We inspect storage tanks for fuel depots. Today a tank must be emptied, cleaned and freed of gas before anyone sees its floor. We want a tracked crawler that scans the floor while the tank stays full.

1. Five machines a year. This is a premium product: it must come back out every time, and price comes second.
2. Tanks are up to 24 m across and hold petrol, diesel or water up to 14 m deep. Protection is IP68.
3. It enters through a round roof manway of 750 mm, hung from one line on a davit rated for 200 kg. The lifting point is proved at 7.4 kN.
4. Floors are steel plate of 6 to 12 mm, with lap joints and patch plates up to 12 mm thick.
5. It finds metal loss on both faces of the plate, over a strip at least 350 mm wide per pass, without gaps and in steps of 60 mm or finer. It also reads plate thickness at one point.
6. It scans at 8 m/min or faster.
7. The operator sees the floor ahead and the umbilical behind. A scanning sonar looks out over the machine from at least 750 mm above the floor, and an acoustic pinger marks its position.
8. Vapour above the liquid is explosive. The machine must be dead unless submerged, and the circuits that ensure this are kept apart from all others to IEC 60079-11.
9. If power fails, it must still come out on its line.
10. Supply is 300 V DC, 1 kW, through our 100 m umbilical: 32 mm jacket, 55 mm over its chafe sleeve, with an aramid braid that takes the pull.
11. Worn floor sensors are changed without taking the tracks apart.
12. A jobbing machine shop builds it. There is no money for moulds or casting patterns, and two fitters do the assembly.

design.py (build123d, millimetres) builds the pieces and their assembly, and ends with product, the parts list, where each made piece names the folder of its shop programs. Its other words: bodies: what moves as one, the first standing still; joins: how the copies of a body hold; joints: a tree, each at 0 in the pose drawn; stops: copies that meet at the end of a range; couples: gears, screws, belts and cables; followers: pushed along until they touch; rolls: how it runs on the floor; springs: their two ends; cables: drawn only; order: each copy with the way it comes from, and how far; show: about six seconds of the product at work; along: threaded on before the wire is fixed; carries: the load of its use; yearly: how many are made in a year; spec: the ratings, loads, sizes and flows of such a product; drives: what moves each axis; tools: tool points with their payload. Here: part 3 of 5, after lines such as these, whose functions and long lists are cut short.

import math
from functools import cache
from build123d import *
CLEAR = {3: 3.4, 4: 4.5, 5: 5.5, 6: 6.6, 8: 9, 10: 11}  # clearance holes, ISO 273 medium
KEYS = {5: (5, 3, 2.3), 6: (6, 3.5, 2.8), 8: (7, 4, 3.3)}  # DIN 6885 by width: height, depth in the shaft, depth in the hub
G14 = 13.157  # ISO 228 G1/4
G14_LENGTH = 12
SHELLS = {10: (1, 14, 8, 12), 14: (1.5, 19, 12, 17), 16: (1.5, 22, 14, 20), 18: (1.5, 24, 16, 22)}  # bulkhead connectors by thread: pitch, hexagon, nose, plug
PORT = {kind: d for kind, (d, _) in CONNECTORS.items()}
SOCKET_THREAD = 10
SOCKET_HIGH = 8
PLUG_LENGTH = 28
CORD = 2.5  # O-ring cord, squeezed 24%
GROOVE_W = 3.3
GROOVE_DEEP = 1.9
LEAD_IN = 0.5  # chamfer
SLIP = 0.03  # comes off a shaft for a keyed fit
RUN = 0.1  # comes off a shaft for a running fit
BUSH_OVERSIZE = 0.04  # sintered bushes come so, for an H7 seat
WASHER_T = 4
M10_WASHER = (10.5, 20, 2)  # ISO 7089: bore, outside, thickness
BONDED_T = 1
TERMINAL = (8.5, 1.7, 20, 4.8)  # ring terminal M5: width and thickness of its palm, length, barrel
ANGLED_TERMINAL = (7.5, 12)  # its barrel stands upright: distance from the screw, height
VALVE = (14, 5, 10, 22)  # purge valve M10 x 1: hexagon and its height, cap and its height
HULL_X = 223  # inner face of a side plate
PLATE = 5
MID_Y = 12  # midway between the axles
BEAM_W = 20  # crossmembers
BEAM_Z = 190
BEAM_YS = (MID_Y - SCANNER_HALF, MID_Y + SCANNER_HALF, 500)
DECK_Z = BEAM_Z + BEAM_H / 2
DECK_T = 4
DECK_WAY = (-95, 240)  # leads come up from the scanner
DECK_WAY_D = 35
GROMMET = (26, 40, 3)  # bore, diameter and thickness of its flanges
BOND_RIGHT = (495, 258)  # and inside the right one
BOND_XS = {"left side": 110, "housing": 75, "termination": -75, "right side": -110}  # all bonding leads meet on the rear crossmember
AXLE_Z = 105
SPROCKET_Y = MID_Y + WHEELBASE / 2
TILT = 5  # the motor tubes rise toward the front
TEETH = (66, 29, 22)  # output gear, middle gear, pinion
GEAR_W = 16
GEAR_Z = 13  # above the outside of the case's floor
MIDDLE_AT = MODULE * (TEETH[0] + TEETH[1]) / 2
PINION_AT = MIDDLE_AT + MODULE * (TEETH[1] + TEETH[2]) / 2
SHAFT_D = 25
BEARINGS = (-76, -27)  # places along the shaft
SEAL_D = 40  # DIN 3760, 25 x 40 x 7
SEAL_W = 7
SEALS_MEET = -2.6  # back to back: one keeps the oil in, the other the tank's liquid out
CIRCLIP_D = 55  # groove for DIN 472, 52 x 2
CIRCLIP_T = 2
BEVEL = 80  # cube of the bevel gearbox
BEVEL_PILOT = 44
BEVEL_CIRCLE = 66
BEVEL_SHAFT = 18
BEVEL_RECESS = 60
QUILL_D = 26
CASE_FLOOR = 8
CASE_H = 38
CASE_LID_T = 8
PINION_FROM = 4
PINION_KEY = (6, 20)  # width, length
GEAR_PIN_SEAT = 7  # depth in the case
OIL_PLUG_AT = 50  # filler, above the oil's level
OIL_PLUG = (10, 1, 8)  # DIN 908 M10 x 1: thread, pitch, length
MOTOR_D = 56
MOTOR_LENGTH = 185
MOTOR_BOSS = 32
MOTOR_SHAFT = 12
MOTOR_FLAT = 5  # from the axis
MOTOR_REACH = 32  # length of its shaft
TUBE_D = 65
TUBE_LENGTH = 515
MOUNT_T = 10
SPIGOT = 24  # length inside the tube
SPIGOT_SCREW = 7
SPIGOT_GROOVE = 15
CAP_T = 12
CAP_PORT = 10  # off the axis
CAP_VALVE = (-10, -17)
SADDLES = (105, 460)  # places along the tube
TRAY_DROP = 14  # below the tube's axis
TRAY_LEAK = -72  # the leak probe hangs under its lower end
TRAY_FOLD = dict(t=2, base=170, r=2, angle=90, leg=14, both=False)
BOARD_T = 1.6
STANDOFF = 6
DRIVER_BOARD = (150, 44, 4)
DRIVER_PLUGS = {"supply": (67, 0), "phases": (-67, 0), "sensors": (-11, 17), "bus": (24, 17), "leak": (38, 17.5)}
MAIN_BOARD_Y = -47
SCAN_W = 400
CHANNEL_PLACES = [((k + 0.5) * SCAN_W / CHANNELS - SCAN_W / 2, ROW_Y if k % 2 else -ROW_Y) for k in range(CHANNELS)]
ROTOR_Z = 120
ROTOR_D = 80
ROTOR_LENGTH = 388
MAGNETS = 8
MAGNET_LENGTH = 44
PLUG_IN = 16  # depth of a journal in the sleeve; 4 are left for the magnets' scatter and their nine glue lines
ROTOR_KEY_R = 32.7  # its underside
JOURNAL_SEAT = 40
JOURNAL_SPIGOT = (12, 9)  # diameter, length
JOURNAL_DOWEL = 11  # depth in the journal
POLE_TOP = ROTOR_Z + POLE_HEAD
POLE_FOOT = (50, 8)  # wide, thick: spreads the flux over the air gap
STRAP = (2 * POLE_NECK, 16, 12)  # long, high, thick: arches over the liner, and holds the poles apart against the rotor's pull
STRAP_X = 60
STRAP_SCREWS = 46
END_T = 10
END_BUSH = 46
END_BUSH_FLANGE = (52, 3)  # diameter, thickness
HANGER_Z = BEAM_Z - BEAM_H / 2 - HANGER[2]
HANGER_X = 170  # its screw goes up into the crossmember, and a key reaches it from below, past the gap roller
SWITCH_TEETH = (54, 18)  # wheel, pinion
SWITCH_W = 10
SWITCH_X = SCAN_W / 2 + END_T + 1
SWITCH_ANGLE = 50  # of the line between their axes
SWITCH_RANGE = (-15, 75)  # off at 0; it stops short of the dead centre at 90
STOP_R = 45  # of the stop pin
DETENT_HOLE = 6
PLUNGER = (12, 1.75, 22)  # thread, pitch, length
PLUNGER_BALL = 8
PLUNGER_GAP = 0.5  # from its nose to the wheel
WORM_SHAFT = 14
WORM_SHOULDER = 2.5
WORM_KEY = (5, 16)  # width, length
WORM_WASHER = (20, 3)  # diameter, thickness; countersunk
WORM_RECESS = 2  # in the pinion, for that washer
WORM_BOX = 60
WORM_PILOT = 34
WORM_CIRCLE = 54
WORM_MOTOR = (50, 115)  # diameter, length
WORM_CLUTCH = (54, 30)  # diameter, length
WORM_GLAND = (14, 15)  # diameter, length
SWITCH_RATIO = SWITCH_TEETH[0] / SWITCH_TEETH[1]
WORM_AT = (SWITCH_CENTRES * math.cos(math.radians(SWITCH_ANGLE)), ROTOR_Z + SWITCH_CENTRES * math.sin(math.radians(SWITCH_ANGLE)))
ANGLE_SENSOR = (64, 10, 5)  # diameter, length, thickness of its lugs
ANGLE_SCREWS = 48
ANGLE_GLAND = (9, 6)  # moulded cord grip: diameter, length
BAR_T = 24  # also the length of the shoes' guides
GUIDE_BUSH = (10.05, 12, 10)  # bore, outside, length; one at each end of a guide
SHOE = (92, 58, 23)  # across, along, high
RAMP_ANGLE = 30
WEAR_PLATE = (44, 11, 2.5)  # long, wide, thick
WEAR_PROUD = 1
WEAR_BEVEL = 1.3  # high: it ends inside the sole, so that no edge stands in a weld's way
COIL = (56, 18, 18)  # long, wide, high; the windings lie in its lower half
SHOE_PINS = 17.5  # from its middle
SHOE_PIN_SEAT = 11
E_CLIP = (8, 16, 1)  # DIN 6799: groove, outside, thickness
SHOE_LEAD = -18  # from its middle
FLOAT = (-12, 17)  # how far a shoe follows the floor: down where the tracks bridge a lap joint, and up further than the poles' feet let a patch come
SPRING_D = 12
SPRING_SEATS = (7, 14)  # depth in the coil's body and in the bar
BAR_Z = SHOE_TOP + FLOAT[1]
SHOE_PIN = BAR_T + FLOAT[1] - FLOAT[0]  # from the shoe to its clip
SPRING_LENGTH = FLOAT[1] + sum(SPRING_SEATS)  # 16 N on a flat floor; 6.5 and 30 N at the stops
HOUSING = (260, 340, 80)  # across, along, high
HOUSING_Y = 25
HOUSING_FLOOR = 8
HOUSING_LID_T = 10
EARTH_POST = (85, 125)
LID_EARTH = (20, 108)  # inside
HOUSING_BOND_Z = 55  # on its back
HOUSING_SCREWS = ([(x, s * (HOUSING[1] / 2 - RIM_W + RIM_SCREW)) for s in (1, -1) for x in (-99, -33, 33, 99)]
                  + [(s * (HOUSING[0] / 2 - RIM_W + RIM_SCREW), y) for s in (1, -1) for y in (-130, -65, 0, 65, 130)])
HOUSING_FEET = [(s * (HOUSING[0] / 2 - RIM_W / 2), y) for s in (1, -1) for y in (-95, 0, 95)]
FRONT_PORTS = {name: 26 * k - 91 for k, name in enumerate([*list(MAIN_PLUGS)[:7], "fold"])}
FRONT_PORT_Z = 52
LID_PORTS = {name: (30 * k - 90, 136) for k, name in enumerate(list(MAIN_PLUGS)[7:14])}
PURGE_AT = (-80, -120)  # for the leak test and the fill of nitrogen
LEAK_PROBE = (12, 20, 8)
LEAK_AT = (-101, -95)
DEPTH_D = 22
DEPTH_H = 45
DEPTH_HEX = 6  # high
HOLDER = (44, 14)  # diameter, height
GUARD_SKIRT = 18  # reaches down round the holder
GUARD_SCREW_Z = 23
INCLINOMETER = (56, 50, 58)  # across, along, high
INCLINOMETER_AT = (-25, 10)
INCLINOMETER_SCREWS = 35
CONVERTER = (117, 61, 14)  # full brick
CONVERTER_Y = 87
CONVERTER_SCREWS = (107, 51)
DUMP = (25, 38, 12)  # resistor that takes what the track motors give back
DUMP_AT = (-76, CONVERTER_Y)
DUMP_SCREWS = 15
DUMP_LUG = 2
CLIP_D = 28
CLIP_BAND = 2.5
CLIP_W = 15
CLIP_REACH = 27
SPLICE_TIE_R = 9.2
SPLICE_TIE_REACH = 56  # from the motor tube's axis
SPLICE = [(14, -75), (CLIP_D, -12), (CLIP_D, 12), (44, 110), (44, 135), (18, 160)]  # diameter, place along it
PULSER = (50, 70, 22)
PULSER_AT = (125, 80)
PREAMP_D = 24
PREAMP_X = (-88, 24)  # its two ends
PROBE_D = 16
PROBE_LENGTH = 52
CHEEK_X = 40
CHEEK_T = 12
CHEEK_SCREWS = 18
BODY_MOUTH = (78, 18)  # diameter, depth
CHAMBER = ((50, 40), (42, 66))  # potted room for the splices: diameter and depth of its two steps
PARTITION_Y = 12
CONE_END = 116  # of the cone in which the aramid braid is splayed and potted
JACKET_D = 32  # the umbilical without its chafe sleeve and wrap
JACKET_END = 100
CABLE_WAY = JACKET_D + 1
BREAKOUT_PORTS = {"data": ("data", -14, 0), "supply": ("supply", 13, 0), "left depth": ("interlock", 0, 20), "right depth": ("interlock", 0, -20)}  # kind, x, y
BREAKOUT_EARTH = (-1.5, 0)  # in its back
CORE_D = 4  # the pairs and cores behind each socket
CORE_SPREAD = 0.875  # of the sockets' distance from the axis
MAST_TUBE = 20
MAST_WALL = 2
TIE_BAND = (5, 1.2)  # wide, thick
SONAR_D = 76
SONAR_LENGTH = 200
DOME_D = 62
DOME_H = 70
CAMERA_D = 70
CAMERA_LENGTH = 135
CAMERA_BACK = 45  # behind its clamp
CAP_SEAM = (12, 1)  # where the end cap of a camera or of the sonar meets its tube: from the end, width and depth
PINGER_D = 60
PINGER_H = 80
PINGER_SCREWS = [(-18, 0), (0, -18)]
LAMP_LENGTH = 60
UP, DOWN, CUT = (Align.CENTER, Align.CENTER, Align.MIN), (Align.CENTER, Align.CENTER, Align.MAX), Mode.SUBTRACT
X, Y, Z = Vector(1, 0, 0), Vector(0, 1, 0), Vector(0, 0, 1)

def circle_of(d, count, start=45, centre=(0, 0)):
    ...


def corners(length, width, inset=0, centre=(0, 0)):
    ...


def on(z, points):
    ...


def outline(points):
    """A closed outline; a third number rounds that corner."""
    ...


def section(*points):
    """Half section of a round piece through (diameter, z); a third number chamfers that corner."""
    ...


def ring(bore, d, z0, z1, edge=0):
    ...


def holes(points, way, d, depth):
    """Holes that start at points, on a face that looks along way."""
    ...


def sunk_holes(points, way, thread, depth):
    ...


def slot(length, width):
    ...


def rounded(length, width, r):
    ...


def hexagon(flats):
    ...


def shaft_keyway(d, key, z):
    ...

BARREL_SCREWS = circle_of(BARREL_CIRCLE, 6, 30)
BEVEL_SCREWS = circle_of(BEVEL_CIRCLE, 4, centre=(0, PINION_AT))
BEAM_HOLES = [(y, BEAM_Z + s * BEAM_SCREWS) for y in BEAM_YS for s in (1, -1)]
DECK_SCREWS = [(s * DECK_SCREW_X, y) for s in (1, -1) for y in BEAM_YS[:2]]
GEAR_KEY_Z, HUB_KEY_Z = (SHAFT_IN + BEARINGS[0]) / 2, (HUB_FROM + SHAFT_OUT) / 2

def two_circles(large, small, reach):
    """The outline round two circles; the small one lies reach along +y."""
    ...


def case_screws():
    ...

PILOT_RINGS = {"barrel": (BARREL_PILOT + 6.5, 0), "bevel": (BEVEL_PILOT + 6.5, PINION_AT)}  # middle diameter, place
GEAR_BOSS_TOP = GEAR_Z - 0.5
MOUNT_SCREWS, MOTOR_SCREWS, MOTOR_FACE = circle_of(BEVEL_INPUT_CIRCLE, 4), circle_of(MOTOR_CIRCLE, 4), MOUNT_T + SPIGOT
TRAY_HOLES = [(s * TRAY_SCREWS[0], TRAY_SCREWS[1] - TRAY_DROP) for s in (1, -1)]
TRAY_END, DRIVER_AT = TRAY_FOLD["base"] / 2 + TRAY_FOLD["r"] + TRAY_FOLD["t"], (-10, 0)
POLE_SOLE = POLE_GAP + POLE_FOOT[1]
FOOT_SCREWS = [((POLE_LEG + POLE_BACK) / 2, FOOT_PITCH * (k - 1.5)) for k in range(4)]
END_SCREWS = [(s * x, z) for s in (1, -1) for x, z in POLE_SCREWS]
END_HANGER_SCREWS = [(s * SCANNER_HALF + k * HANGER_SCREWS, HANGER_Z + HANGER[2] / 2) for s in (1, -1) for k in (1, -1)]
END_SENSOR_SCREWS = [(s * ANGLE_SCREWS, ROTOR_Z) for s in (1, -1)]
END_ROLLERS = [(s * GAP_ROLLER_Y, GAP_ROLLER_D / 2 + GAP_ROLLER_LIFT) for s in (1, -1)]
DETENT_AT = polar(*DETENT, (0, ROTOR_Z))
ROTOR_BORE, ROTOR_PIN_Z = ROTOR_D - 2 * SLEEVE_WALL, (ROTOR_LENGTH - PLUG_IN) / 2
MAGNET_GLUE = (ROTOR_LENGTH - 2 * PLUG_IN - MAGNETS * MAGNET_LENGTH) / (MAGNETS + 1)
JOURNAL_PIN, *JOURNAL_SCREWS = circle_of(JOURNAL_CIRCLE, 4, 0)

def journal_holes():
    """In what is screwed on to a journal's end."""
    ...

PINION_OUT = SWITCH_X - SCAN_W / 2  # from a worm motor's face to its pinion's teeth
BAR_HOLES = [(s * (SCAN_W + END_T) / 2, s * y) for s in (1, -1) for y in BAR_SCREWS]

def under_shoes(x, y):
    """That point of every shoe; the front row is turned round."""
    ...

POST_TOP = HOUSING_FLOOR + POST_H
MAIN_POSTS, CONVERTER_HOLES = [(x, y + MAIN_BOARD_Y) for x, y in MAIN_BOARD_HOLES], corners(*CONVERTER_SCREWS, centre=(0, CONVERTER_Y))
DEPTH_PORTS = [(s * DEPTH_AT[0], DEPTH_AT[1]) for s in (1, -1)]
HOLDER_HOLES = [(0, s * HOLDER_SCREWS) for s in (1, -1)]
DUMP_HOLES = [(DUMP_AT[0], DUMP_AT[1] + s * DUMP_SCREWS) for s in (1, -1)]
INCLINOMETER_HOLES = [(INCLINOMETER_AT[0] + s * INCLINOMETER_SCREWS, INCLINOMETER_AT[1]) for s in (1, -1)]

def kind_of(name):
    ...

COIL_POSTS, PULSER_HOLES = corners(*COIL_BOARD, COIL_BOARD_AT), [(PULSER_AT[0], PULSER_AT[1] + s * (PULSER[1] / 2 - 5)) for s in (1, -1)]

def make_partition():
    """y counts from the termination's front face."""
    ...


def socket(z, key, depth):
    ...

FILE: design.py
def make_sunk_washer():
    d, t = WORM_WASHER
    with BuildPart() as washer:
        revolve(ring(0, d, 0, t, 0.3))
        sunk_holes([(0, 0, t)], Z, 5, t)
    return washer.part


def make_e_clip():
    """Open toward +x."""
    groove, d, t = E_CLIP
    with BuildPart() as clip:
        with BuildSketch():
            Circle(d / 2)
            Circle(groove / 2, mode=CUT)
            Rectangle(d, 0.8 * groove, align=(Align.MIN, Align.CENTER), mode=CUT)
        extrude(amount=t)
    return clip.part


def make_plunger():
    """Its nose is z = 0."""
    d, _, length = PLUNGER
    bore, mouth = PLUNGER_BALL + RUN, PLUNGER_BALL - 0.2
    with BuildPart() as body:
        revolve(section((0, -length), (d, -length, 1), (d, 0, 1), (mouth, 0), (mouth, -0.5), (bore, -0.5), (bore, -PLUNGER_BALL), (0, -PLUNGER_BALL)))
        with Locations((0, 0, -length)):
            Box(d, 2, 2.5, align=UP, mode=CUT)
    return body.part


def make_ball():
    with BuildPart() as ball:
        Sphere(PLUNGER_BALL / 2)
    return ball.part


def make_block(length, width, high):
    with BuildPart() as block:
        Box(length, width, high, align=UP)
    return block.part


def make_key(width, length):
    with BuildPart() as key:
        extrude(slot(length, width), KEYS[width][0])
    return key.part


def make_cord_ring(line):
    path = line.wire()
    with BuildPart() as cord:
        with BuildSketch(Plane(path @ 0, z_dir=path % 0)):
            Circle(CORD / 2)
        sweep(path=path)
    return cord.part


def make_o_ring(bore):
    with BuildPart() as cord:
        Torus((bore + CORD) / 2, CORD / 2)
    return cord.part


def make_lip_seal():
    with BuildPart() as seal:
        revolve(section((SEAL_D, 0, 0.5), (SEAL_D, SEAL_W, 0.5), (SEAL_D - 4, SEAL_W), (SEAL_D - 4, 2), (SHAFT_D + 4, 2), (SHAFT_D + 5, 6.5), (SHAFT_D + 3, 6.5),
                        (SHAFT_D, 5), (SHAFT_D + 2.8, 2), (SHAFT_D, 0.6), (SHAFT_D, 0.3), (SHAFT_D + 3, 0)))
    return seal.part


def make_circlip():
    with BuildPart() as clip:
        with BuildSketch():
            Circle(CIRCLIP_D / 2)
            with Locations((1, 0)):
                Circle(CIRCLIP_D / 2 - 3.7, mode=CUT)
            Rectangle(CIRCLIP_D, 12, align=(Align.MIN, Align.CENTER), mode=CUT)
        extrude(amount=CIRCLIP_T)
    return clip.part


def make_flanged_bush():
    with BuildPart() as bush:
        revolve(section((JOURNAL_SEAT, -END_T, 0.5), (END_BUSH + BUSH_OVERSIZE, -END_T, 0.5), (END_BUSH + BUSH_OVERSIZE, 0), (END_BUSH_FLANGE[0], 0), END_BUSH_FLANGE, (JOURNAL_SEAT, END_BUSH_FLANGE[1], 0.5)))
    return bush.part


def make_standoff():
    with BuildPart() as standoff:
        extrude(hexagon(5.5), STANDOFF)
        Cylinder(1.5, 6, align=DOWN)
        holes([(0, 0, STANDOFF)], Z, 3, 5)
    return standoff.part


def make_oil_plug():
    with BuildPart() as plug:
        d, _, length = OIL_PLUG
        revolve(section((0, -length), (d, -length, 1), (d, 0), (14, 0), (14, 3, 0.5), (0, 3)))
        socket(3, 5, 5)
    return plug.part


def make_purge_valve():
    flats, high, cap, top = VALVE
    d, _, length = OIL_PLUG
    with BuildPart() as valve:
        revolve(section((0, -length), (d, -length, 1), (d, 0), (cap, 0), (cap, top, 1), (0, top)))
        extrude(hexagon(flats), high)
        holes([(0, 0, -length)], -Z, 3, length)
    return valve.part


def make_grommet():
    bore, d, t = GROMMET
    with BuildPart() as grommet:
        revolve(section((bore, -t, 0.5), (d, -t, 1), (d, 0), (DECK_WAY_D, 0), (DECK_WAY_D, DECK_T), (d, DECK_T), (d, DECK_T + t, 1), (bore, DECK_T + t, 0.5)))
    return grommet.part


TERMINAL_END = (TERMINAL[2] - TERMINAL[0] / 2, 0, TERMINAL[3] / 2)


def make_ring_terminal():
    """The screw is at the origin; the wire leaves along +x."""
    wide, thick, _, barrel = TERMINAL
    with BuildPart() as terminal:
        extrude(Pos(3, 0) * slot(wide + 6, wide), thick)
        with Locations(Plane(TERMINAL_END, z_dir=X)):
            Cylinder(barrel / 2 - 0.05, 8, align=DOWN)
        holes([(0, 0, thick)], Z, 5.3, thick)
    return terminal.part


ANGLED_END = (ANGLED_TERMINAL[0], 0, ANGLED_TERMINAL[1])


def make_angled_terminal():
    """The screw is at the origin; the wire leaves along +z."""
    wide, thick, _, barrel = TERMINAL
    with BuildPart() as terminal:
        extrude(Pos(2.5, 0) * slot(wide + 5, wide), thick)
        with Locations(ANGLED_END):
            Cylinder(barrel / 2 - 0.05, ANGLED_END[2], align=DOWN)
        holes([(0, 0, thick)], Z, 5.3, thick)
    return terminal.part


def make_wear_plate():
    length, wide, t = WEAR_PLATE
    face = Pos(0, 0, WEAR_BEVEL) * slot(length - 0.2, wide - 0.2)
    with BuildPart() as plate:
        extrude(face, t - WEAR_BEVEL)
        extrude(face, WEAR_BEVEL, dir=-Z, taper=90 - RAMP_ANGLE)
    return plate.part


def make_tow_eye():
    with BuildPart() as eye:
        revolve(section((0, -27), (16, -27, 1.2), (16, 0), (35, 0), (35, 5.4), (8, 12), (0, 12)))
        with Locations(Location((0, 0, 30.5), (90, 0, 0))):
            Torus(24.5, 7)
    return eye.part


def make_bulkhead_socket(kind):
    d, (_, flats, nose, _) = PORT[kind], SHELLS[PORT[kind]]
    with BuildPart() as body:
        revolve(section((0, -SOCKET_THREAD), (d, -SOCKET_THREAD, 1), (d, 0), (nose, 0), (nose, SOCKET_HIGH + 10, 1), (0, SOCKET_HIGH + 10)))
        extrude(hexagon(flats), SOCKET_HIGH)
    return body.part


def make_cable_plug(kind):
    nose, d = SHELLS[PORT[kind]][2:]
    with BuildPart() as plug:
        revolve(section((nose, 0), (d, 0, LEAD_IN), (d, 16), (nose, PLUG_LENGTH), (0, PLUG_LENGTH), (0, 11), (nose, 11)))
    return plug.part


def make_resin_cone():
    with BuildPart() as cone:
        revolve(section((0, CHAMBER[1][1]), CHAMBER[1], (CABLE_WAY, CONE_END), (JACKET_D, CONE_END), (JACKET_D, JACKET_END), (0, JACKET_END)))
    return cone.part


CORES = {name: (x * CORE_SPREAD, -y * CORE_SPREAD) for name, (_, x, y) in BREAKOUT_PORTS.items()}  # in the body
EARTH_CORE = (BREAKOUT_EARTH[0], ANGLED_TERMINAL[0])
PARTITION_PLACES = [Location((0, s * PARTITION_Y, 0), (90, 0, 0)) for s in (1, -1)]


def make_splice_resin():  # drawn with plain rooms round the cores and the earth terminal
    (wide, step), (narrow, end), front = *CHAMBER, BODY_MOUTH[1]
    with BuildPart() as resin:
        revolve(section((0, front), (wide, front), (wide, step), (narrow, step), (narrow, end), (0, end)))
        with Locations(*PARTITION_PLACES):
            add(make_partition(), mode=CUT)
        holes(on(end, [*CORES.values(), EARTH_CORE]), Z, CORE_D + 0.4, end)
        extrude(Location((BREAKOUT_EARTH[0], 2.5, front), (0, 0, 90)) * slot(15.5, 10.5), ANGLED_TERMINAL[1], mode=CUT)
    return resin.part


def make_p_clip():
    """Its tab lies on z = 0 with the screw at the origin; what it holds lies along y."""
    r = CLIP_D / 2 + CLIP_BAND
    with BuildPart() as clip:
        with BuildSketch(Plane.XZ):
            with Locations((-7, 0)):
                Rectangle(CLIP_REACH + 7, 2, align=(Align.MIN, Align.MIN))
            with Locations((CLIP_REACH, r)):
                Circle(r - 0.1)
                Circle(CLIP_D / 2, mode=CUT)
        extrude(amount=CLIP_W / 2, both=True)
        holes([(0, 0, 2)], Z, 6.4, 2)
    return clip.part


def make_cable_tie(bundle):
    """Round an upright and the leads behind it, which have that radius."""
    wide, thick = TIE_BAND
    half, lead_y = MAST_TUBE / 2, MAST_TUBE / 2 + bundle
    with BuildPart() as tie:
        with BuildSketch():
            for grow, mode in ((thick, Mode.ADD), (0, CUT)):
                side, back, r = half + grow, lead_y + bundle + grow, MAST_WALL + grow
                add(outline([(-side, -side, r), (side, -side, r), (side, side, r), (bundle + grow, back, 3 + grow), (-bundle - grow, back, 3 + grow), (-side, side, r)]), mode=mode)
        extrude(amount=wide / 2, both=True)
    return tie.part


def make_splice_tie():
    """Round the motor tube, whose axis is z, and the splice's thin end, which lies toward +x."""
    wide, thick = TIE_BAND
    with BuildPart() as tie:
        with BuildSketch():
            for grow, mode in ((thick, Mode.ADD), (0, CUT)):
                add(two_circles(TUBE_D / 2 + grow, SPLICE_TIE_R + grow, SPLICE_TIE_REACH), rotation=-90, mode=mode)
        extrude(amount=wide / 2, both=True)
    return tie.part

def make_bevel_gearbox():
    """Output along +z from the face z = 0, input along +x."""
    half = BEVEL / 2
    with BuildPart() as box:
        Box(BEVEL, BEVEL, BEVEL, align=DOWN)
        chamfer(box.edges(), 2)
        Cylinder(BEVEL_PILOT / 2 - 0.02, 3, align=UP)
        holes([(0, 0, -8)], Z, 56, BEVEL - 16)
        holes([(0, 0, 3)], Z, 24, BEVEL - 1)
        holes([(half, 0, -half)], X, QUILL_D, half)
        holes([(half, 0, -half)], X, BEVEL_RECESS, 4.5)
        holes(on(0, circle_of(BEVEL_CIRCLE, 4)), Z, 6, 14)
        holes(on(-BEVEL, circle_of(BEVEL_CIRCLE, 4)), -Z, 6, 14)
        holes([(half, y, z - half) for y, z in MOUNT_SCREWS], X, 6, 12)
    return box.part


PINION_END = GEAR_Z + GEAR_W - 0.5
PINION_KEY_Z = (PINION_FROM + PINION_END) / 2


def make_bevel_output():
    mid = -BEVEL / 2
    with BuildPart() as shaft:
        revolve(section((0, 4.2 - BEVEL), (23.9, 4.2 - BEVEL), (23.9, mid - 20), (52, mid - 20), (52, mid - 13.3), (36, mid - 9.3), (23.9, mid - 9.3), (23.9, PINION_FROM),
                        (BEVEL_SHAFT - SLIP, PINION_FROM), (BEVEL_SHAFT - SLIP, PINION_END, LEAD_IN), (0, PINION_END)))
        shaft_keyway(BEVEL_SHAFT, PINION_KEY, PINION_KEY_Z)
        holes([(0, 0, PINION_END)], Z, 6, 18)
    return shaft.part


def flat_shaft(d):
    with BuildSketch() as sketch:
        Circle(d / 2)
        with Locations((MOTOR_FLAT + (d - MOTOR_SHAFT) / 2, 0)):
            Rectangle(d, d, align=(Align.MIN, Align.CENTER), mode=CUT)
    return sketch.sketch


def make_bevel_input():
    """z = 0 at the gearbox's input face."""
    with BuildPart() as quill:
        revolve(section((0, -22), (17.6, -22), (25.6, -14), (QUILL_D - RUN, -13), (QUILL_D - RUN, MOTOR_FACE - 6), (0, MOTOR_FACE - 6)))
        extrude(flat_shaft(MOTOR_SHAFT), MOTOR_FACE, mode=CUT)
    return quill.part


def make_gear_motor():
    with BuildPart() as motor:
        revolve(section((MOTOR_SHAFT + RUN, -4), (MOTOR_BOSS - SLIP, -4, 0.5), (MOTOR_BOSS - SLIP, 0), (MOTOR_D, 0, 1), (MOTOR_D, 70), (MOTOR_D - 2, 70), (MOTOR_D - 2, MOTOR_LENGTH - 20),
                        (40, MOTOR_LENGTH - 20), (40, MOTOR_LENGTH, 2), (0, MOTOR_LENGTH), (0, 25), (MOTOR_SHAFT + RUN, 25)))
        holes(on(0, MOTOR_SCREWS), -Z, 5, 10)
    return motor.part


def make_motor_shaft():
    with BuildPart() as shaft:
        extrude(flat_shaft(MOTOR_SHAFT - SLIP), -MOTOR_REACH)
        with Locations((0, 0, -5)):
            Cylinder((MOTOR_SHAFT - SLIP) / 2, 29.8, align=UP)
    return shaft.part


def make_worm_motor(clutch=0):
    """Output along +z; the motor lies toward -x."""
    with BuildPart() as motor:
        Box(WORM_BOX, WORM_BOX, WORM_BOX, align=DOWN)
        fillet(motor.edges().filter_by(Axis.Z), 4)
        Cylinder(WORM_PILOT / 2 - 0.02, 2, align=UP)
        with Locations(Plane((-WORM_BOX / 2, 0, -WORM_BOX / 2 - 2), z_dir=-X)):
            Cylinder(WORM_MOTOR[0] / 2, WORM_MOTOR[1], align=UP)
        with Locations((0, 0, -WORM_BOX)):
            Cylinder(WORM_GLAND[0] / 2, clutch + WORM_GLAND[1], align=DOWN)
            if clutch:
                Cylinder(WORM_CLUTCH[0] / 2, clutch, align=DOWN)
        holes([(0, 0, 2)], Z, 20, 42)
        holes(on(0, circle_of(WORM_CIRCLE, 4)), Z, 6, 12)
    return motor.part


WORM_END = PINION_OUT + SWITCH_W - WORM_RECESS - 0.2
WORM_KEY_Z = (WORM_SHOULDER + WORM_END) / 2


def make_worm_shaft():
    with BuildPart() as shaft:
        revolve(section((0, -39.8), (20 - RUN, -39.8), (20 - RUN, WORM_SHOULDER), (WORM_SHAFT - SLIP, WORM_SHOULDER), (WORM_SHAFT - SLIP, WORM_END, 0.3), (0, WORM_END)))
        for z in (WORM_KEY_Z, WORM_KEY_Z + WORM_KEY[0]):  # it runs out at the end
            shaft_keyway(WORM_SHAFT, WORM_KEY, z)
        holes([(0, 0, WORM_END)], Z, 5, 14)
    return shaft.part


def make_angle_sensor():
    d, high, flange = ANGLE_SENSOR
    with BuildPart() as sensor:
        Cylinder(d / 2, high, align=UP)
        extrude(slot(2 * ANGLE_SCREWS + 12, 14), flange)
        with Locations(Plane((0, 0, high / 2), z_dir=Y)):
            Cylinder(ANGLE_GLAND[0] / 2, d / 2 + ANGLE_GLAND[1], align=UP)
        holes([(0, 0, high)], Z, JOURNAL_SEAT + 1, high)
        holes([(s * ANGLE_SCREWS, 0, flange) for s in (1, -1)], Z, CLEAR[4], flange)
    return sensor.part


def make_angle_ring():
    with BuildPart() as hub:
        revolve(ring(JOURNAL_SPIGOT[0], JOURNAL_SEAT + 0.8, 0, SWITCH_W))
        journal_holes()
    return hub.part


def make_coil():
    with BuildPart() as coil:
        extrude(slot(COIL[0] - 0.3, COIL[1] - 0.3), COIL[2])
        holes([(0, 0, COIL[2])], Z, SPRING_D + 1, SPRING_SEATS[0])
    return coil.part


def make_converter():
    with BuildPart() as brick:
        Box(*CONVERTER, align=UP)
        holes(on(CONVERTER[2], corners(*CONVERTER_SCREWS)), Z, CLEAR[3], CONVERTER[2])
    return brick.part


def make_dump_resistor():
    with BuildPart() as resistor:
        Box(*DUMP[:2], DUMP_LUG, align=UP)
        Box(DUMP[0], 2 * DUMP_SCREWS - 9, DUMP[2], align=UP)
        holes([(0, s * DUMP_SCREWS, DUMP_LUG) for s in (1, -1)], Z, CLEAR[4], DUMP_LUG)
    return resistor.part


def make_pulser():
    with BuildPart() as module:
        Box(*PULSER[:2], 2, align=UP)
        Box(PULSER[0], PULSER[1] - 20, PULSER[2], align=UP)
        holes([(0, y - PULSER_AT[1], 2) for x, y in PULSER_HOLES], Z, CLEAR[3], 2)
    return module.part


def make_depth_sensor():
    with BuildPart() as sensor:
        revolve(section((0, -G14_LENGTH), (G14, -G14_LENGTH, 1), (G14, 0), (DEPTH_D - RUN, 0), (DEPTH_D - RUN, DEPTH_H, 2), (0, DEPTH_H)))
        extrude(hexagon(DEPTH_D), DEPTH_HEX)
        holes([(0, 0, -G14_LENGTH)], -Z, 4, 8)
    return sensor.part


def make_inclinometer():
    with BuildPart() as unit:
        extrude(rounded(*INCLINOMETER[:2], 6), INCLINOMETER[2])
        fillet(unit.edges().group_by(Axis.Z)[-1], 3)
        extrude(rounded(2 * INCLINOMETER_SCREWS + 12, INCLINOMETER[1] - 14, 4), 4)
        holes([(s * INCLINOMETER_SCREWS, 0, 4) for s in (1, -1)], Z, CLEAR[4], 4)
    return unit.part


def make_splice():
    with BuildPart() as splice:
        revolve(section((0, SPLICE[0][1]), *SPLICE, (0, SPLICE[-1][1])))
    return splice.part


def make_preamplifier():
    with BuildPart() as barrel:
        revolve(ring(0, PREAMP_D - RUN / 2, *PREAMP_X, 2))
    return barrel.part


def make_probe():
    with BuildPart() as probe:
        revolve(section((0, 0), (PROBE_D - RUN / 2, 0, 1), (PROBE_D - RUN / 2, PROBE_LENGTH - 8), (9, PROBE_LENGTH - 8), (9, PROBE_LENGTH), (0, PROBE_LENGTH)))
    return probe.part


def cap_seam(d, z):
    return ring(d - 2 * CAP_SEAM[1], d, z, z + CAP_SEAM[1])


def make_sonar_body():
    with BuildPart() as body:
        revolve(section((0, -50), (12, -50), (18, -28), (18, 0), (SONAR_D - RUN / 2, 0, 2), (SONAR_D - RUN / 2, SONAR_LENGTH, 2), (20, SONAR_LENGTH), (20, SONAR_LENGTH - 20), (0, SONAR_LENGTH - 20)))
        revolve(cap_seam(SONAR_D, SONAR_LENGTH - CAP_SEAM[0]), mode=CUT)
    return body.part


def make_sonar_head():
    with BuildPart() as head:
        revolve(section((0, -19.8), (20 - RUN, -19.8), (20 - RUN, 0.3), (DOME_D + 6, 0.3), (DOME_D + 6, 5, 1), (DOME_D, 5), (DOME_D, DOME_H), (0, DOME_H)))
        fillet(head.edges().group_by(Axis.Z)[-1], DOME_D / 2 - 2)
    return head.part


PINGER_LEAD = (PINGER_D / 2 + 22, 0, 50)


def make_pinger():
    with BuildPart() as pinger:
        revolve(section((0, 0), (PINGER_D - 2, 0, 1), (PINGER_D - 2, 22), (PINGER_D + 2, 24), (PINGER_D + 2, 52), (PINGER_D, 54), (PINGER_D, PINGER_H), (0, PINGER_H)))
        fillet(pinger.edges().group_by(Axis.Z)[-1], 5)
        with Locations(Plane(PINGER_LEAD, z_dir=X)):
            Cone(9, 6, 26, align=DOWN)
        holes(on(0, PINGER_SCREWS), -Z, 5, 10)
    return pinger.part


CAMERA_LEAD = -CAMERA_BACK - 40


def make_camera():
    """Looks along +z through a window that lies 6 deep."""
    d, front = CAMERA_D - RUN / 2, CAMERA_LENGTH - CAMERA_BACK
    with BuildPart() as camera:
        revolve(section((0, CAMERA_LEAD), (12, CAMERA_LEAD), (18, -CAMERA_BACK), (d, -CAMERA_BACK, 2), (d, front - 26), (d - 3, front - 26), (d - 3, front - 22), (d + 2, front - 22),
                        (d + 2, front, 2), (d - 12, front), (d - 12, front - 9), (0, front - 9)))
        revolve(cap_seam(CAMERA_D, CAP_SEAM[0] - CAMERA_BACK), mode=CUT)
    return camera.part


def make_lamp():
    with BuildPart() as lamp:
        revolve(section((0, -26), (10, -26), (14, -14), (CLIP_D, -14, 1), (CLIP_D, LAMP_LENGTH - 14, 1), (CLIP_D - 6, LAMP_LENGTH - 14), (CLIP_D - 6, LAMP_LENGTH - 18), (0, LAMP_LENGTH - 18)))
    return lamp.part


# ---- Where each copy stands, on which body, and in which order it goes in
# All screws are A4-70 and go in with medium thread-locker, which also keeps them from seizing in the aluminium.
# Where metal pieces are bolted together, the faces round the screws are masked and stay bare.
PLACES, BODIES, JOINS, FASTENERS, JOINTS, COUPLES, STOPS, SPRINGS, CABLES = {}, {"frame": []}, [], {}, [], [], [], [], []
STEPS = [[]]
SIDES = {1: "left", -1: "right"}  # as the crawler faces: its left is +x
SCREW_NAMES = {"ISO4762": "Cap screw", "ISO7380": "Button screw", "ISO10642": "Countersunk screw", "ISO4026": "Set screw", "ISO4017": "Jack screw"}


def spot(origin, z=Z, x=None):
    return Location(Plane(origin, x_dir=x, z_dir=z))


def axis_of(place, v=Z):
    return (place * Pos(v)).position - place.position


def numbers(v):
    return [round(c, 4) for c in v]


def place(piece, *spots, body="frame"):
    names = [f"{piece}-{len(PLACES.setdefault(piece, [])) + k + 1}" for k in range(len(spots))]
    PLACES[piece] += spots
    BODIES.setdefault(body, []).extend(names)
    return names


def step(names, way=None, travel=0, **how):
    STEPS[-1].append({"put": list(names), **({"from": numbers(way), "travel": travel} if way is not None else {}), **how})


def put(piece, where, way=None, travel=0, body="frame", **how):
    names = place(piece, *(where if isinstance(where, list) else [where]), body=body)
    step(names, way, travel, **how)
    return names if isinstance(where, list) else names[0]


def screws(size, base, points, way=Z, body="frame"):
    """Screws such as "ISO4762 M6x20" whose heads bear at points of base, on a face that looks along way."""
    standard, (d, length) = size.split()[0], map(int, size.split()[1][1:].split("x"))
    piece = f"{SCREW_NAMES[standard]} M{d}x{length}"
    FASTENERS[piece] = (standard, d, length)
    return put(piece, [base * spot(p, way) for p in points], axis_of(base, Vector(way).normalized()), length + 3, body)


def begin():
    STEPS.append([])


def end(group, way=None, travel=0, **how):
    steps = STEPS.pop()
    STEPS[-1].append({"group": group, "steps": steps})
    step(["@" + group], way, travel, **how)


def join(a, b, how):
    JOINS.append([a, b, how])


def hinge(name, at, axis=X, parent="frame", **more):
    JOINTS.append({"name": name, "type": "hinge", "on": parent, "moves": name, "at": numbers(at.position), "axis": numbers(axis), **more})


def outboard(s, x, y=0, z=0):
    """z looks outboard on side s, y up."""
    return spot((s * x, y, z), s * X, s * Y)


def sideways(s, x, t):
    """For a flat piece t thick that is drawn in the product's y and z, with its inner face at x."""
    return spot((x if s > 0 else -x - t, 0, 0), X, Y)


def connector(kind):
    return ("Bulkhead socket", "Cable plug") if kind == "sensor" else (f"{kind.capitalize()} socket", f"{kind.capitalize()} plug")


def port(where, kind):
    """A bulkhead socket; gives its plug's back and its own inner end. Its tails pass the hole with bare crimp contacts, and get their plug housings or lugs inside."""
    put(connector(kind)[0], where, axis_of(where), SOCKET_THREAD + 3)
    PLUGS.append((connector(kind)[1], where * Pos(0, 0, SOCKET_HIGH)))
    return where * Pos(0, 0, SOCKET_HIGH + PLUG_LENGTH), where * Pos(0, 0, -SOCKET_THREAD) * Rot(180, 0, 0)


def earth(where, size="ISO4762 M5x10", angled=False):
    """A ring terminal under a screw of its own; gives the end of its barrel."""
    put("Angled ring terminal" if angled else "Ring terminal", where, axis_of(where), 10)
    put("Earth lock washer", where * Pos(0, 0, TERMINAL[1]), axis_of(where), 15)
    screws(size, where, [(0, 0, TERMINAL[1] + 1)])
    return where * (spot(ANGLED_END) if angled else spot(TERMINAL_END, X))


def lead(d, start, through, finish, colour="black rubber", bodies=("frame", "frame")):
    """A cable from start to finish, which it leaves along their z; a point that begins with "mast" folds with the frame."""
    stops = [(bodies[0], start.position), *[(p[0], Vector(p[1:])) if isinstance(p[0], str) else ("frame", Vector(p)) for p in through], (bodies[1], finish.position)]
    ways = [(b[1] - a[1]).normalized() for a, b in zip(stops, stops[1:])]
    ways = [axis_of(start), *[(a + b).normalized() for a, b in zip(ways, ways[1:])], -axis_of(finish)]
    CABLES.append({"d": d, "finish": colour, "through": [[body, numbers(p), numbers(way)] for (body, p), way in zip(stops, ways)]})


def inside(base, *points):
    return [tuple((base * Pos(p)).position) for p in points]


WORLD, ENDS, PLUGS, TUBES = Location(), {}, [], {}  # ENDS: where leads begin and end


def worm_drive(name, motor, shaft, where, turn, plate, tooth=0):
    """A worm gear motor behind a plate, with its pinion; turn is the direction from the wheel to the pinion, and tooth how far the wheel's first tooth stands short of it."""
    body, pinion = f"{name} pinion", where * Rot(0, 0, turn + 180 + 180 / SWITCH_TEETH[1] + SWITCH_RATIO * tooth)
    unit, floor = place(motor, where) + place(shaft, pinion, body=body), PINION_OUT + SWITCH_W - WORM_RECESS
    step(unit, -X, 30)
    screws("ISO10642 M6x20", where, on(plate, circle_of(WORM_CIRCLE, 4)))
    put("Key 5x16", pinion * spot((WORM_SHAFT / 2 - KEYS[5][1], 0, WORM_KEY_Z), X, Z), X, 30, body)
    gear = put("Rotor pinion", pinion * Pos(0, 0, PINION_OUT), X, 25, body)
    put("Countersunk washer", pinion * Pos(0, 0, floor), X, 5, body)
    screws("ISO10642 M5x12", pinion, [(0, 0, floor + WORM_WASHER[1])], body=body)
    hinge(body, where)
    return unit, gear


def build_sensor_bar():
    middle = spot((0, MID_Y, 0), Z, X)
    begin()
    bar = put("Sensor bar", middle * Pos(0, 0, BAR_Z))
    for z, way in ((BAR_Z, -Z), (BAR_Z + BAR_T - GUIDE_BUSH[2], Z)):
        for bush in put("Guide bush", [middle * Pos(p) for p in on(z, under_shoes(0, SHOE_PINS))], way, 15):
            join(bush, bar, "press")
    join(put("Coil junction", middle * Pos(0, 0, BAR_Z + BAR_T), Z, 20), bar, "glue")
    for k, (x, y) in enumerate(CHANNEL_PLACES, 1):
        shoe, body = middle * Pos(x, y, WEAR_PROUD) * Rot(0, 0, 0 if y > 0 else 180), f"shoe {k}"
        seat = shoe * Pos(0, 0, SHOE[2] - SPRING_SEATS[0])
        spring = put("Shoe spring", seat, -Z, 20)
        begin()
        name = put("Coil shoe", shoe, body=body)
        join(put("Shoe pin", shoe * Pos(0, SHOE_PINS, SHOE[2]), Z, 15, body), name, "press")
        join(put("Shoe dowel", shoe * Pos(0, -SHOE_PINS, SHOE[2] - SHOE_PIN_SEAT), Z, 15, body), name, "press")
        join(put("Sensor coil", shoe * Pos(0, 0, SHOE[2] - COIL[2]), Z, 80, body), name, "glue")
        join(put("Wear plate", shoe * Pos(0, 0, -WEAR_PROUD), -Z, 5, body), name, "glue")
        end(body, -Z, 60)
        clip = put("E-clip", shoe * Pos(0, SHOE_PINS, SHOE[2] + SHOE_PIN) * Rot(0, 0, -90), axis_of(shoe, Y), 20, body)
        join(clip, f"Shoe pin-{k}", "snap")
        JOINTS.append({"name": body, "type": "slide", "on": "frame", "moves": body, "at": numbers(seat.position), "axis": [0, 0, 1], "range": list(FLOAT)})
        STOPS.extend([{"joint": body, "at": FLOAT[0], "between": [clip, bar]}, {"joint": body, "at": FLOAT[1], "between": [name, bar]}])
        SPRINGS.append({"copy": spring, "from": ["frame", numbers(seat.position + SPRING_LENGTH * Z)], "to": [body, numbers(seat.position)]})
        ENDS[body] = shoe * Pos(SHOE_LEAD, 0, SHOE[2])
    end("sensor bar", -Z, 80)
    screws("ISO4762 M5x35", middle, on(BAR_Z, BAR_HOLES), -Z)


def build_detent(plate):
    """It holds the magnet off with 5 N m where a patch plate would draw it on."""
    nose = plate * Pos(*DETENT_AT, PINION_OUT - PLUNGER_GAP)
    ball = plate * Pos(*DETENT_AT, PINION_OUT - math.sqrt(PLUNGER_BALL ** 2 - DETENT_HOLE ** 2) / 2)
    unit, stroke = place("Ball plunger", nose) + place("Plunger ball", ball, body="detent"), round((nose.position - ball.position).length - PLUNGER_BALL / 2, 2)
    step(unit, -X, 20)
    JOINTS.append({"name": "detent", "type": "slide", "on": "frame", "moves": "detent", "at": numbers(ball.position), "axis": numbers(X), "range": [stroke, 0]})
    STOPS.extend([{"joint": "detent", "at": stroke, "between": unit[::-1]}, {"joint": "detent", "at": 0, "between": [unit[1], "Rotor wheel-1"]}])
    FOLLOWERS.append({"joint": "detent", "between": [unit[1], "Rotor wheel-1"], "toward": 1})


def build_scanner():
    plates = {s: outboard(s, SCAN_W / 2, MID_Y) for s in SIDES}
    rotor = outboard(1, 0, MID_Y, ROTOR_Z)
    journals = {1: rotor, -1: rotor * Rot(180, 0, 0)}

    def end_plate(s):
        begin()
        plate = put("End plate", plates[s])
        join(put("Rotor bush", plates[s] * spot((0, ROTOR_Z, 0), -Z), -s * X, 20), plate, "press")
        if s > 0:
            join(put("Stop pin", plates[s] * Pos(0, ROTOR_Z - STOP_R, 0), X, 25), plate, "press")
            build_detent(plates[s])
        end(f"{SIDES[s]} end plate", s * X, 60)

    def journal(s):
        begin()
        name = put("Rotor journal", journals[s], body="magnet")
        join(put("Dowel 8x20", journals[s] * Pos(*JOURNAL_PIN, SWITCH_X - JOURNAL_DOWEL), s * X, 25, "magnet"), name, "press")
        end(f"{SIDES[s]} journal", s * X, 30)
        join(name, sleeve, "glue")
        join(put("Rotor pin", journals[s] * spot((0, -ROTOR_D / 2, ROTOR_PIN_Z), Y), Z, ROTOR_D + 5, "magnet"), name, "glue")
        return name

    begin()
    end_plate(1)
    for s in SIDES:
        foot = spot((0, MID_Y, POLE_SOLE), -Z, s * Y)
        put("Pole", outboard(s, 0, MID_Y), s * Y, 80)
        put("Pole foot", foot, -Z, 10)
        screws("ISO10642 M6x20", foot, on(POLE_FOOT[1], FOOT_SCREWS))
    screws("ISO10642 M8x30", plates[1], on(END_T, END_SCREWS))
    for s in SIDES:
        strap = outboard(1, s * STRAP_X, MID_Y, POLE_TOP)
        put("Pole strap", strap, Z, 10)
        screws("ISO7380 M6x25", strap, [(k * STRAP_SCREWS, STRAP[1], 0) for k in (1, -1)], Y)
    put("Rotor liner", rotor, -X, 420)
    # The key keeps the magnets' poles in line with each other and with the journals. They repel each other with 1.3 kN, so a screw press
    # pushes each along it, and holds the second journal until its pin is in. All is set in epoxy, which also keeps the liquid out.
    begin()
    sleeve = put("Rotor sleeve", rotor, body="magnet")
    first = journal(1)
    join(put("Rotor key", rotor * Pos(ROTOR_KEY_R, 0), -X, ROTOR_LENGTH, "magnet"), first, "glue")
    for k in range(1, MAGNETS + 1):
        z = ROTOR_LENGTH / 2 - PLUG_IN - k * (MAGNET_LENGTH + MAGNET_GLUE)
        join(put("Magnet", rotor * Pos(0, 0, z), -X, ROTOR_LENGTH, "magnet"), sleeve, "glue")
    journal(-1)
    end("rotor", -X, 460)  # the poles draw it in: a screw jig on its journal lets it slide along the liner
    end_plate(-1)
    screws("ISO10642 M8x30", plates[-1], on(END_T, END_SCREWS))
    # At 0 the magnets' poles point up and down, and each pole piece shorts them: off. At 75 they bias the floor past the knee of its curve, to
    # 1.45 T in plate of 12 mm, 1.55 T in 10 and 1.8 T in 6, and a tenth less under the outer channels; each channel is calibrated on plate as
    # thick as the floor. They pull with 2.3 kN, or 7.1 kN over a 12 mm patch, so the crawler turns with them off. Switching takes up to 42 N m
    # on a floor; away from steel it takes more than the drive gives, so on the bench they are switched over a test plate. When the power fails
    # the clutch lets go, and their own torque, 27 N m, turns them back to off; over a patch, as soon as the crawler leaves it.
    hinge("magnet", rotor, range=list(SWITCH_RANGE))
    STOPS.extend({"joint": "magnet", "at": at, "between": ["Rotor wheel-1", "Stop pin-1"]} for at in SWITCH_RANGE)

    worm = plates[1] * Pos(*WORM_AT)
    unit, pinion = worm_drive("magnet", "Worm gear motor", "Worm shaft", worm, SWITCH_ANGLE, END_T, SWITCH_ANGLE)
    COUPLES.append({"follows": "magnet pinion", "drive": "magnet", "ratio": -SWITCH_RATIO, "between": [pinion, "Rotor wheel-1"]})
    DRIVES.append({"joint": "magnet", "by": unit, "rated": 61, "peak": 80, "speed": 7.5, "brake": False})
    ENDS["magnet"] = worm * spot((0, 0, -WORM_BOX - WORM_CLUTCH[1] - WORM_GLAND[1]), -Z)
    for s in SIDES:
        face = journals[s] * Pos(0, 0, SWITCH_X)
        if s > 0:
            put("Rotor wheel", face, X, 30, "magnet")
        else:
            sensor = plates[s] * Pos(0, ROTOR_Z, END_T)
            step(place("Angle sensor", sensor) + place("Angle sensor hub", face, body="magnet"), -X, 30)
            screws("ISO4762 M4x12", plates[s], on(END_T + ANGLE_SENSOR[2], END_SENSOR_SCREWS))
            ENDS["angle"] = sensor * spot((0, ANGLE_SENSOR[0] / 2 + ANGLE_GLAND[1], ANGLE_SENSOR[1] / 2), Y)
        screws("ISO10642 M6x20", face, on(SWITCH_W, JOURNAL_SCREWS), body="magnet")
        for y, z in END_ROLLERS:
            body, pin = f"{SIDES[s]} {'rear' if s * y > 0 else 'front'} gap roller", plates[s] * spot((y, z, 0), -Z)
            put("Gap roller", pin * Pos(0, 0, 0.2), -s * X, 20, body)
            put("Gap roller pin", pin, -s * X, 35)
            put("Large washer M6", plates[s] * Pos(y, z, END_T), s * X, 5)
            screws("ISO7380 M6x16", plates[s], [(y, z, END_T + 1.5)])
            hinge(body, pin)
        put("Scanner hanger", [spot((s * SCAN_W / 2, y, HANGER_Z), Z, s * X) for y in BEAM_YS[:2]], -s * X, 20)
        screws("ISO10642 M8x30", plates[s], on(END_T, END_HANGER_SCREWS))
    build_sensor_bar()
    end("scanner", -Z, 240)  # into the finished crawler, with the field off; it comes out the same way, once its three leads are unplugged
    seats = [(s * HANGER_X, y) for s in SIDES for y in BEAM_YS[:2]]
    put("Washer M10", [spot(p, -Z) for p in on(HANGER_Z, seats)], -Z, 5)
    screws("ISO4762 M10x60", WORLD, on(HANGER_Z - M10_WASHER[2], seats), -Z)


def build_chassis():
    beams = put("Crossmember", [Pos(0, y, BEAM_Z) for y in BEAM_YS[:2]])
    for s in SIDES:
        for dowel, beam in zip(put("Dowel 8x20", [outboard(s, HULL_X - 15, y, BEAM_Z) for y in BEAM_YS[:2]], s * X, 20), beams):
            join(dowel, beam, "press")


def build_rear():
    """The rear crossmember takes its place from the side plates, and the cheeks take theirs from it."""
    beam = put("Crossmember", Pos(0, BEAM_YS[2], BEAM_Z), Y, 50)
    for s in SIDES:
        join(put("Dowel 8x20", outboard(s, HULL_X - 15, BEAM_YS[2], BEAM_Z), s * X, 25), beam, "press")
        screws("ISO7380 M8x20", WORLD, [(s * (HULL_X + PLATE), y, z) for y, z in BEAM_HOLES[4:]], s * X)
    put("Termination cheek", [sideways(s, CHEEK_X, CHEEK_T) for s in SIDES], Z, 80)
    bolts = [(s * (CHEEK_X + CHEEK_T / 2), BEAM_Z + k * CHEEK_SCREWS) for s in SIDES for k in (1, -1)]
    screws("ISO4762 M8x40", WORLD, [(x, BEAM_YS[1] - BEAM_W / 2, z) for x, z in bolts], -Y)
    screws("ISO4762 M8x40", WORLD, [(x, BEAM_YS[2] + BEAM_W / 2, z) for x, z in bolts], Y)
    put("Tow eye", spot((0, BEAM_YS[2] + BEAM_W / 2, BEAM_Z), Y, X), Y, 30)
    put("Lock nut M16", spot((0, BEAM_YS[2] - BEAM_W / 2, BEAM_Z), -Y, X), -Y, 12)
    for (name, x), way in zip(BOND_XS.items(), (Y, -Y, -Y, -X)):
        ENDS[f"{name} earth"] = earth(spot((x, BEAM_YS[2], DECK_Z), Z, way))
    ENDS["right side bond"] = earth(spot((-HULL_X, *BOND_RIGHT), X, -Z), "ISO7380 M5x8")


HOUSING_AT = Pos(0, HOUSING_Y, DECK_Z + DECK_T)
LID_AT = HOUSING_AT * Pos(0, 0, HOUSING[2] + HOUSING_LID_T)
MAIN_BOARD_AT = HOUSING_AT * Pos(0, MAIN_BOARD_Y, POST_TOP)
CONVERTER_AT = HOUSING_AT * Pos(0, CONVERTER_Y, POST_TOP)
DUMP_PLACE = HOUSING_AT * Pos(*DUMP_AT, POST_TOP)
LEAK_PLACE = HOUSING_AT * Pos(*LEAK_AT, HOUSING_FLOOR)


def build_deck():
    begin()
    housing = put("Main housing", HOUSING_AT)
    put("Deck plate", Pos(0, 0, DECK_Z), -Z, 10)
    screws("ISO7380 M6x16", HOUSING_AT, on(-DECK_T, HOUSING_FEET), -Z)
    join(put("Grommet", Pos(*DECK_WAY, DECK_Z), Z, 10), "Deck plate-1", "snap")
    ENDS["earth"] = earth(HOUSING_AT * spot((*EARTH_POST, POST_TOP), Z, -Y))
    ENDS["housing bond"] = earth(HOUSING_AT * spot((BOND_XS["housing"], HOUSING[1] / 2, HOUSING_BOND_Z), Y, -Z))
    put("Converter", CONVERTER_AT, Z, 80)
    screws("ISO4762 M3x20", HOUSING_AT, on(POST_TOP + CONVERTER[2], CONVERTER_HOLES))
    put("Dump resistor", DUMP_PLACE, Z, 80)
    screws("ISO4762 M4x10", HOUSING_AT, on(POST_TOP + DUMP_LUG, DUMP_HOLES))
    join(put("Leak probe", LEAK_PLACE, Z, 80), housing, "glue")
    put("Main board", MAIN_BOARD_AT, Z, 80)
    screws("ISO4762 M3x8", HOUSING_AT, on(POST_TOP + BOARD_T, MAIN_POSTS))
    for name, x in FRONT_PORTS.items():
        ENDS[name + " port"] = port(HOUSING_AT * spot((x, -HOUSING[1] / 2, FRONT_PORT_Z), -Y, X), kind_of(name))
    put("Housing seal", HOUSING_AT * Pos(0, 0, HOUSING[2] - GROOVE_DEEP + CORD / 2), Z, 10)
    begin()
    put("Housing lid", HOUSING_AT * Pos(0, 0, HOUSING[2]))
    for name, p in LID_PORTS.items():
        ENDS[name + " port"] = port(LID_AT * Pos(p), kind_of(name))
    ENDS["lid earth"] = earth(HOUSING_AT * spot((*LID_EARTH, HOUSING[2]), -Z, X), "ISO7380 M5x8")
    end("housing lid", Z, 20)  # its tails are plugged in before it is set down
    screws("ISO4762 M5x20", LID_AT, on(0, [p for p in HOUSING_SCREWS if p != SPLICE_SCREW]))
    put("Purge valve", LID_AT * Pos(PURGE_AT), Z, 15)
    for s, p in zip(SIDES, DEPTH_PORTS):
        holder = LID_AT * Pos(p)
        put("Sensor holder", holder, Z, 10)
        screws("ISO4762 M4x20", holder, on(HOLDER[1], HOLDER_HOLES))
        put("Depth sensor", holder * Pos(0, 0, HOLDER[1]), Z, 20)
        ENDS[f"{SIDES[s]} depth sensor"] = holder * Pos(0, 0, HOLDER[1] + DEPTH_H)
    guard = LID_AT * Pos(*DEPTH_PORTS[0], HOLDER[1] + DEPTH_HEX - GUARD_SKIRT) * Rot(0, 0, -90)
    put("Sensor guard", guard, Z, 65)
    screws("ISO4026 M5x12", guard, [((DEPTH_D - RUN) / 2 + 12, 0, GUARD_SCREW_Z)], X)
    put("Inclinometer", LID_AT * Pos(INCLINOMETER_AT), Z, 10)
    screws("ISO4762 M4x10", LID_AT, on(4, INCLINOMETER_HOLES))
    end("deck", path=[[0, 0, 6], [0, -820, 0]])  # it slides in from the front, under the motor tubes
    screws("ISO7380 M6x16", WORLD, on(DECK_Z + DECK_T, DECK_SCREWS))

def build_drive(s):
    side, out = SIDES[s], s * X
    track, middle, pinion, rotor = (f"{side} {part}" for part in ("track", "middle gear", "pinion", "motor shaft"))
    drive = outboard(s, HULL_X, SPROCKET_Y, AXLE_Z) * Rot(0, 0, -s * TILT)
    shaft, case = drive * Rot(0, 0, 90), drive * Pos(0, 0, -BEVEL) * Rot(0, 180, 0)
    bevel = case * Pos(0, PINION_AT) * Rot(0, 0, 90 - 90 * s)
    output = case * Pos(0, PINION_AT) * Rot(0, 0, 270 + 180 / TEETH[2])
    motor = drive * spot((-s * BEVEL / 2, PINION_AT, -BEVEL / 2), -s * X, s * Z)
    forward, TUBES[s] = axis_of(motor), motor

    def sealed_screws(points):  # these pass the case's floor outside the O-rings
        put("Bonded seal M6", [case * Pos(p) for p in on(CASE_FLOOR, points)], -out, 10)
        screws("ISO7380 M6x20", case, on(CASE_FLOOR + BONDED_T, points))

    def tube_screws(z):
        for x, y in circle_of(TUBE_D, 4, 0):
            screws("ISO7380 M4x10", motor, [(x, y, z)], (x, y, 0))

    begin()
    barrel = put("Bearing barrel", drive)
    begin()
    axle = put("Drive shaft", shaft, body=track)
    for z, way in zip(BEARINGS, (-out, out)):
        inner, outer = place("Bearing inner ring", drive * Pos(0, 0, z), body=track), place("Bearing outer ring", drive * Pos(0, 0, z))
        step(inner + outer, way, 100)
        join(inner[0], axle, "press")
    end(f"{side} shaft", -out, 160)
    join(put("Circlip", drive * Pos(0, 0, BEARINGS[0] - CIRCLIP_T), -out, 45), barrel, "snap")
    for turn in (180, 0):
        join(put("Lip seal", drive * Pos(0, 0, SEALS_MEET) * Rot(turn, 0, 0), out, 75), barrel, "press")
    begin()
    put("Gear case", case)
    for name, (d, y) in PILOT_RINGS.items():
        put(f"{name.capitalize()} seal", case * Pos(0, y, GROOVE_DEEP - CORD / 2), out, 5)
    parts = place("Bevel gearbox", bevel) + place("Bevel output", output, body=pinion) + place("Bevel input", motor, body=rotor)
    step(parts, out, 40)
    sealed_screws(BEVEL_SCREWS)
    end(f"{side} gear case", -out, 120)
    sealed_screws(BARREL_SCREWS)

    wheels = case * Pos(0, 0, GEAR_Z)
    put("Key 8x25", shaft * spot((SHAFT_D / 2 - KEYS[8][1], 0, GEAR_KEY_Z), X, Z), body=track, path=[numbers(4.5 * axis_of(shaft, X)), numbers(-50 * out)])
    wheel = put("Output gear", wheels * Rot(0, 0, 90), -out, 50, track)
    put("End washer", wheels * Pos(0, 0, GEAR_W), -out, 15, track)
    screws("ISO7380 M8x20", wheels, [(0, 0, GEAR_W + WASHER_T)], body=track)
    put("Key 6x20", output * spot((BEVEL_SHAFT / 2 - KEYS[6][1], 0, PINION_KEY_Z), X, Z), body=pinion, path=[numbers(4 * axis_of(output, X)), numbers(-40 * out)])
    small = put("Drive pinion", output * Pos(0, 0, GEAR_Z), -out, 40, pinion)
    put("Large washer M6", output * Pos(0, 0, GEAR_Z + GEAR_W), -out, 15, pinion)
    screws("ISO7380 M6x16", output, [(0, 0, GEAR_Z + GEAR_W + 1.5)], body=pinion)
    begin()
    between = put("Middle gear", wheels * Pos(0, MIDDLE_AT) * Rot(0, 0, 90), body=middle)
    join(put("Gear bush", wheels * Pos(0, MIDDLE_AT), -out, 20, middle), between, "press")
    end(middle, -out, 30)
    put("Gear pin", case * Pos(0, MIDDLE_AT, GEAR_BOSS_TOP - GEAR_PIN_SEAT), -out, 40)
    put("Bonded seal M8", case * spot((0, MIDDLE_AT, 0), -Z), out, 5)
    screws("ISO7380 M8x20", case, [(0, MIDDLE_AT, -BONDED_T)], -Z)
    put("Gear case seal", case * Pos(0, 0, CASE_H - GROOVE_DEEP + CORD / 2), -out, 10)
    put("Gear lid", case * Pos(0, 0, CASE_H), -out, 10)
    screws("ISO7380 M5x16", case, on(CASE_H + CASE_LID_T, case_screws()))
    put("Oil plug", case * Pos(0, OIL_PLUG_AT, CASE_H + CASE_LID_T), -out, 15)

    begin()
    put("Motor mount", motor)
    power = place("Gear motor", motor * Pos(0, 0, MOTOR_FACE)) + place("Motor shaft", motor * Pos(0, 0, MOTOR_FACE), body=rotor)
    step(power, forward, 45)
    screws("ISO4762 M5x35", motor, on(7, MOTOR_SCREWS), -Z)
    put("Tube seal", motor * Pos(0, 0, MOUNT_T + SPIGOT_GROOVE + GROOVE_W / 2), forward, 210)
    put("Motor tube", motor * Pos(0, 0, MOUNT_T), forward, 220)
    tube_screws(MOUNT_T + SPIGOT_SCREW)
    put("Barrel seal", motor * Pos(0, 0, GROOVE_DEEP - CORD / 2), -forward, 10)
    end(f"{side} motor", forward, 40)
    screws("ISO4762 M6x20", motor, on(MOUNT_T, MOUNT_SCREWS))
    for at in SADDLES:
        put("Tube saddle", motor * Pos(0, 0, at) * Rot(0, 90 - 90 * s, 0), forward, TUBE_LENGTH)
    cap = motor * Pos(0, 0, MOUNT_T + TUBE_LENGTH)
    tray = cap * spot((0, -TRAY_DROP, -SPIGOT - TRAY_END), Y, Z)
    board = tray * Pos(*DRIVER_AT, TRAY_FOLD["t"] + STANDOFF)
    begin()
    put("Tube cap", cap)
    put("Purge valve", cap * Pos(*CAP_VALVE, CAP_T), forward, 15)
    put("Tube seal", cap * Pos(0, 0, -SPIGOT_GROOVE - GROOVE_W / 2), -forward, 15)
    plate, probe = put("Board tray", tray, -forward, 10), tray * spot((TRAY_LEAK, 0, 0), -Z, Y)
    join(put("Leak probe", probe, axis_of(probe), 10), plate, "glue")
    screws("ISO4762 M4x10", cap, on(-SPIGOT - TRAY_FOLD["t"], TRAY_HOLES), -Z)
    put("Standoff", [board * Pos(x, y, -STANDOFF) for x, y in corners(*DRIVER_BOARD)], axis_of(board), 10)
    put("Nut M3", [tray * spot(p, -Z) for p in on(0, corners(*DRIVER_BOARD, DRIVER_AT))], -axis_of(board), 8)
    put("Driver board", board, axis_of(board), 10)
    screws("ISO4762 M3x6", board, on(BOARD_T, corners(*DRIVER_BOARD)))
    ENDS[f"{side} drive"] = port(cap * Pos(0, CAP_PORT, CAP_T), "drive")
    end(f"{side} driver", forward, 210)
    tube_screws(MOUNT_T + TUBE_LENGTH - SPIGOT_SCREW)
    end(f"{side} drive", -out, 70)

    hinge(track, drive)
    hinge(middle, wheels * Pos(0, MIDDLE_AT))
    hinge(pinion, output)
    hinge(rotor, motor, forward)
    COUPLES.extend([{"follows": middle, "drive": track, "ratio": -TEETH[0] / TEETH[1], "between": [between, wheel]},
                    {"follows": pinion, "drive": middle, "ratio": -TEETH[1] / TEETH[2], "between": [small, between]},
                    {"follows": rotor, "drive": pinion, "ratio": -2 * s, "between": [parts[2], parts[1]], "unit": True}])
    DRIVES.append({"joint": track, "by": power, "rated": 85, "peak": 160, "speed": 100, "brake": False})
    plugs = {name: board * Pos(*p, BOARD_T) for name, p in DRIVER_PLUGS.items()}
    lead(4, ENDS[f"{side} drive"][1], inside(cap, (0, CAP_PORT, -SPIGOT - 8), (0, CAP_PORT + 4, -SPIGOT - 24)), plugs["supply"], "red rubber")
    lead(3, ENDS[f"{side} drive"][1], inside(cap, (3, CAP_PORT + 3, -SPIGOT - 8), (6, CAP_PORT + 7, -SPIGOT - 55)), plugs["bus"], "grey rubber")
    back, tip = -TRAY_FOLD["base"] / 2, DRIVER_AT[0] + DRIVER_PLUGS["leak"][0]
    lead(2, probe * spot((0, -LEAK_PROBE[1] / 2, 4), -Y), inside(tray, (back - 6, 4, 1), (back - 6, 10, 14), (back + 14, 12, 26), (tip - 14, 13, 28)), plugs["leak"], "yellow rubber")
    for name, d, y, colour in (("phases", 4, 0, "black rubber"), ("sensors", 3, 12, "grey rubber")):
        over = (DRIVER_PLUGS[name][0] - 16, DRIVER_PLUGS[name][1] / 2, 16 + y / 3)
        lead(d, motor * Pos(0, y, MOTOR_FACE + MOTOR_LENGTH), inside(board, over), plugs[name], colour)
    return drive, shaft
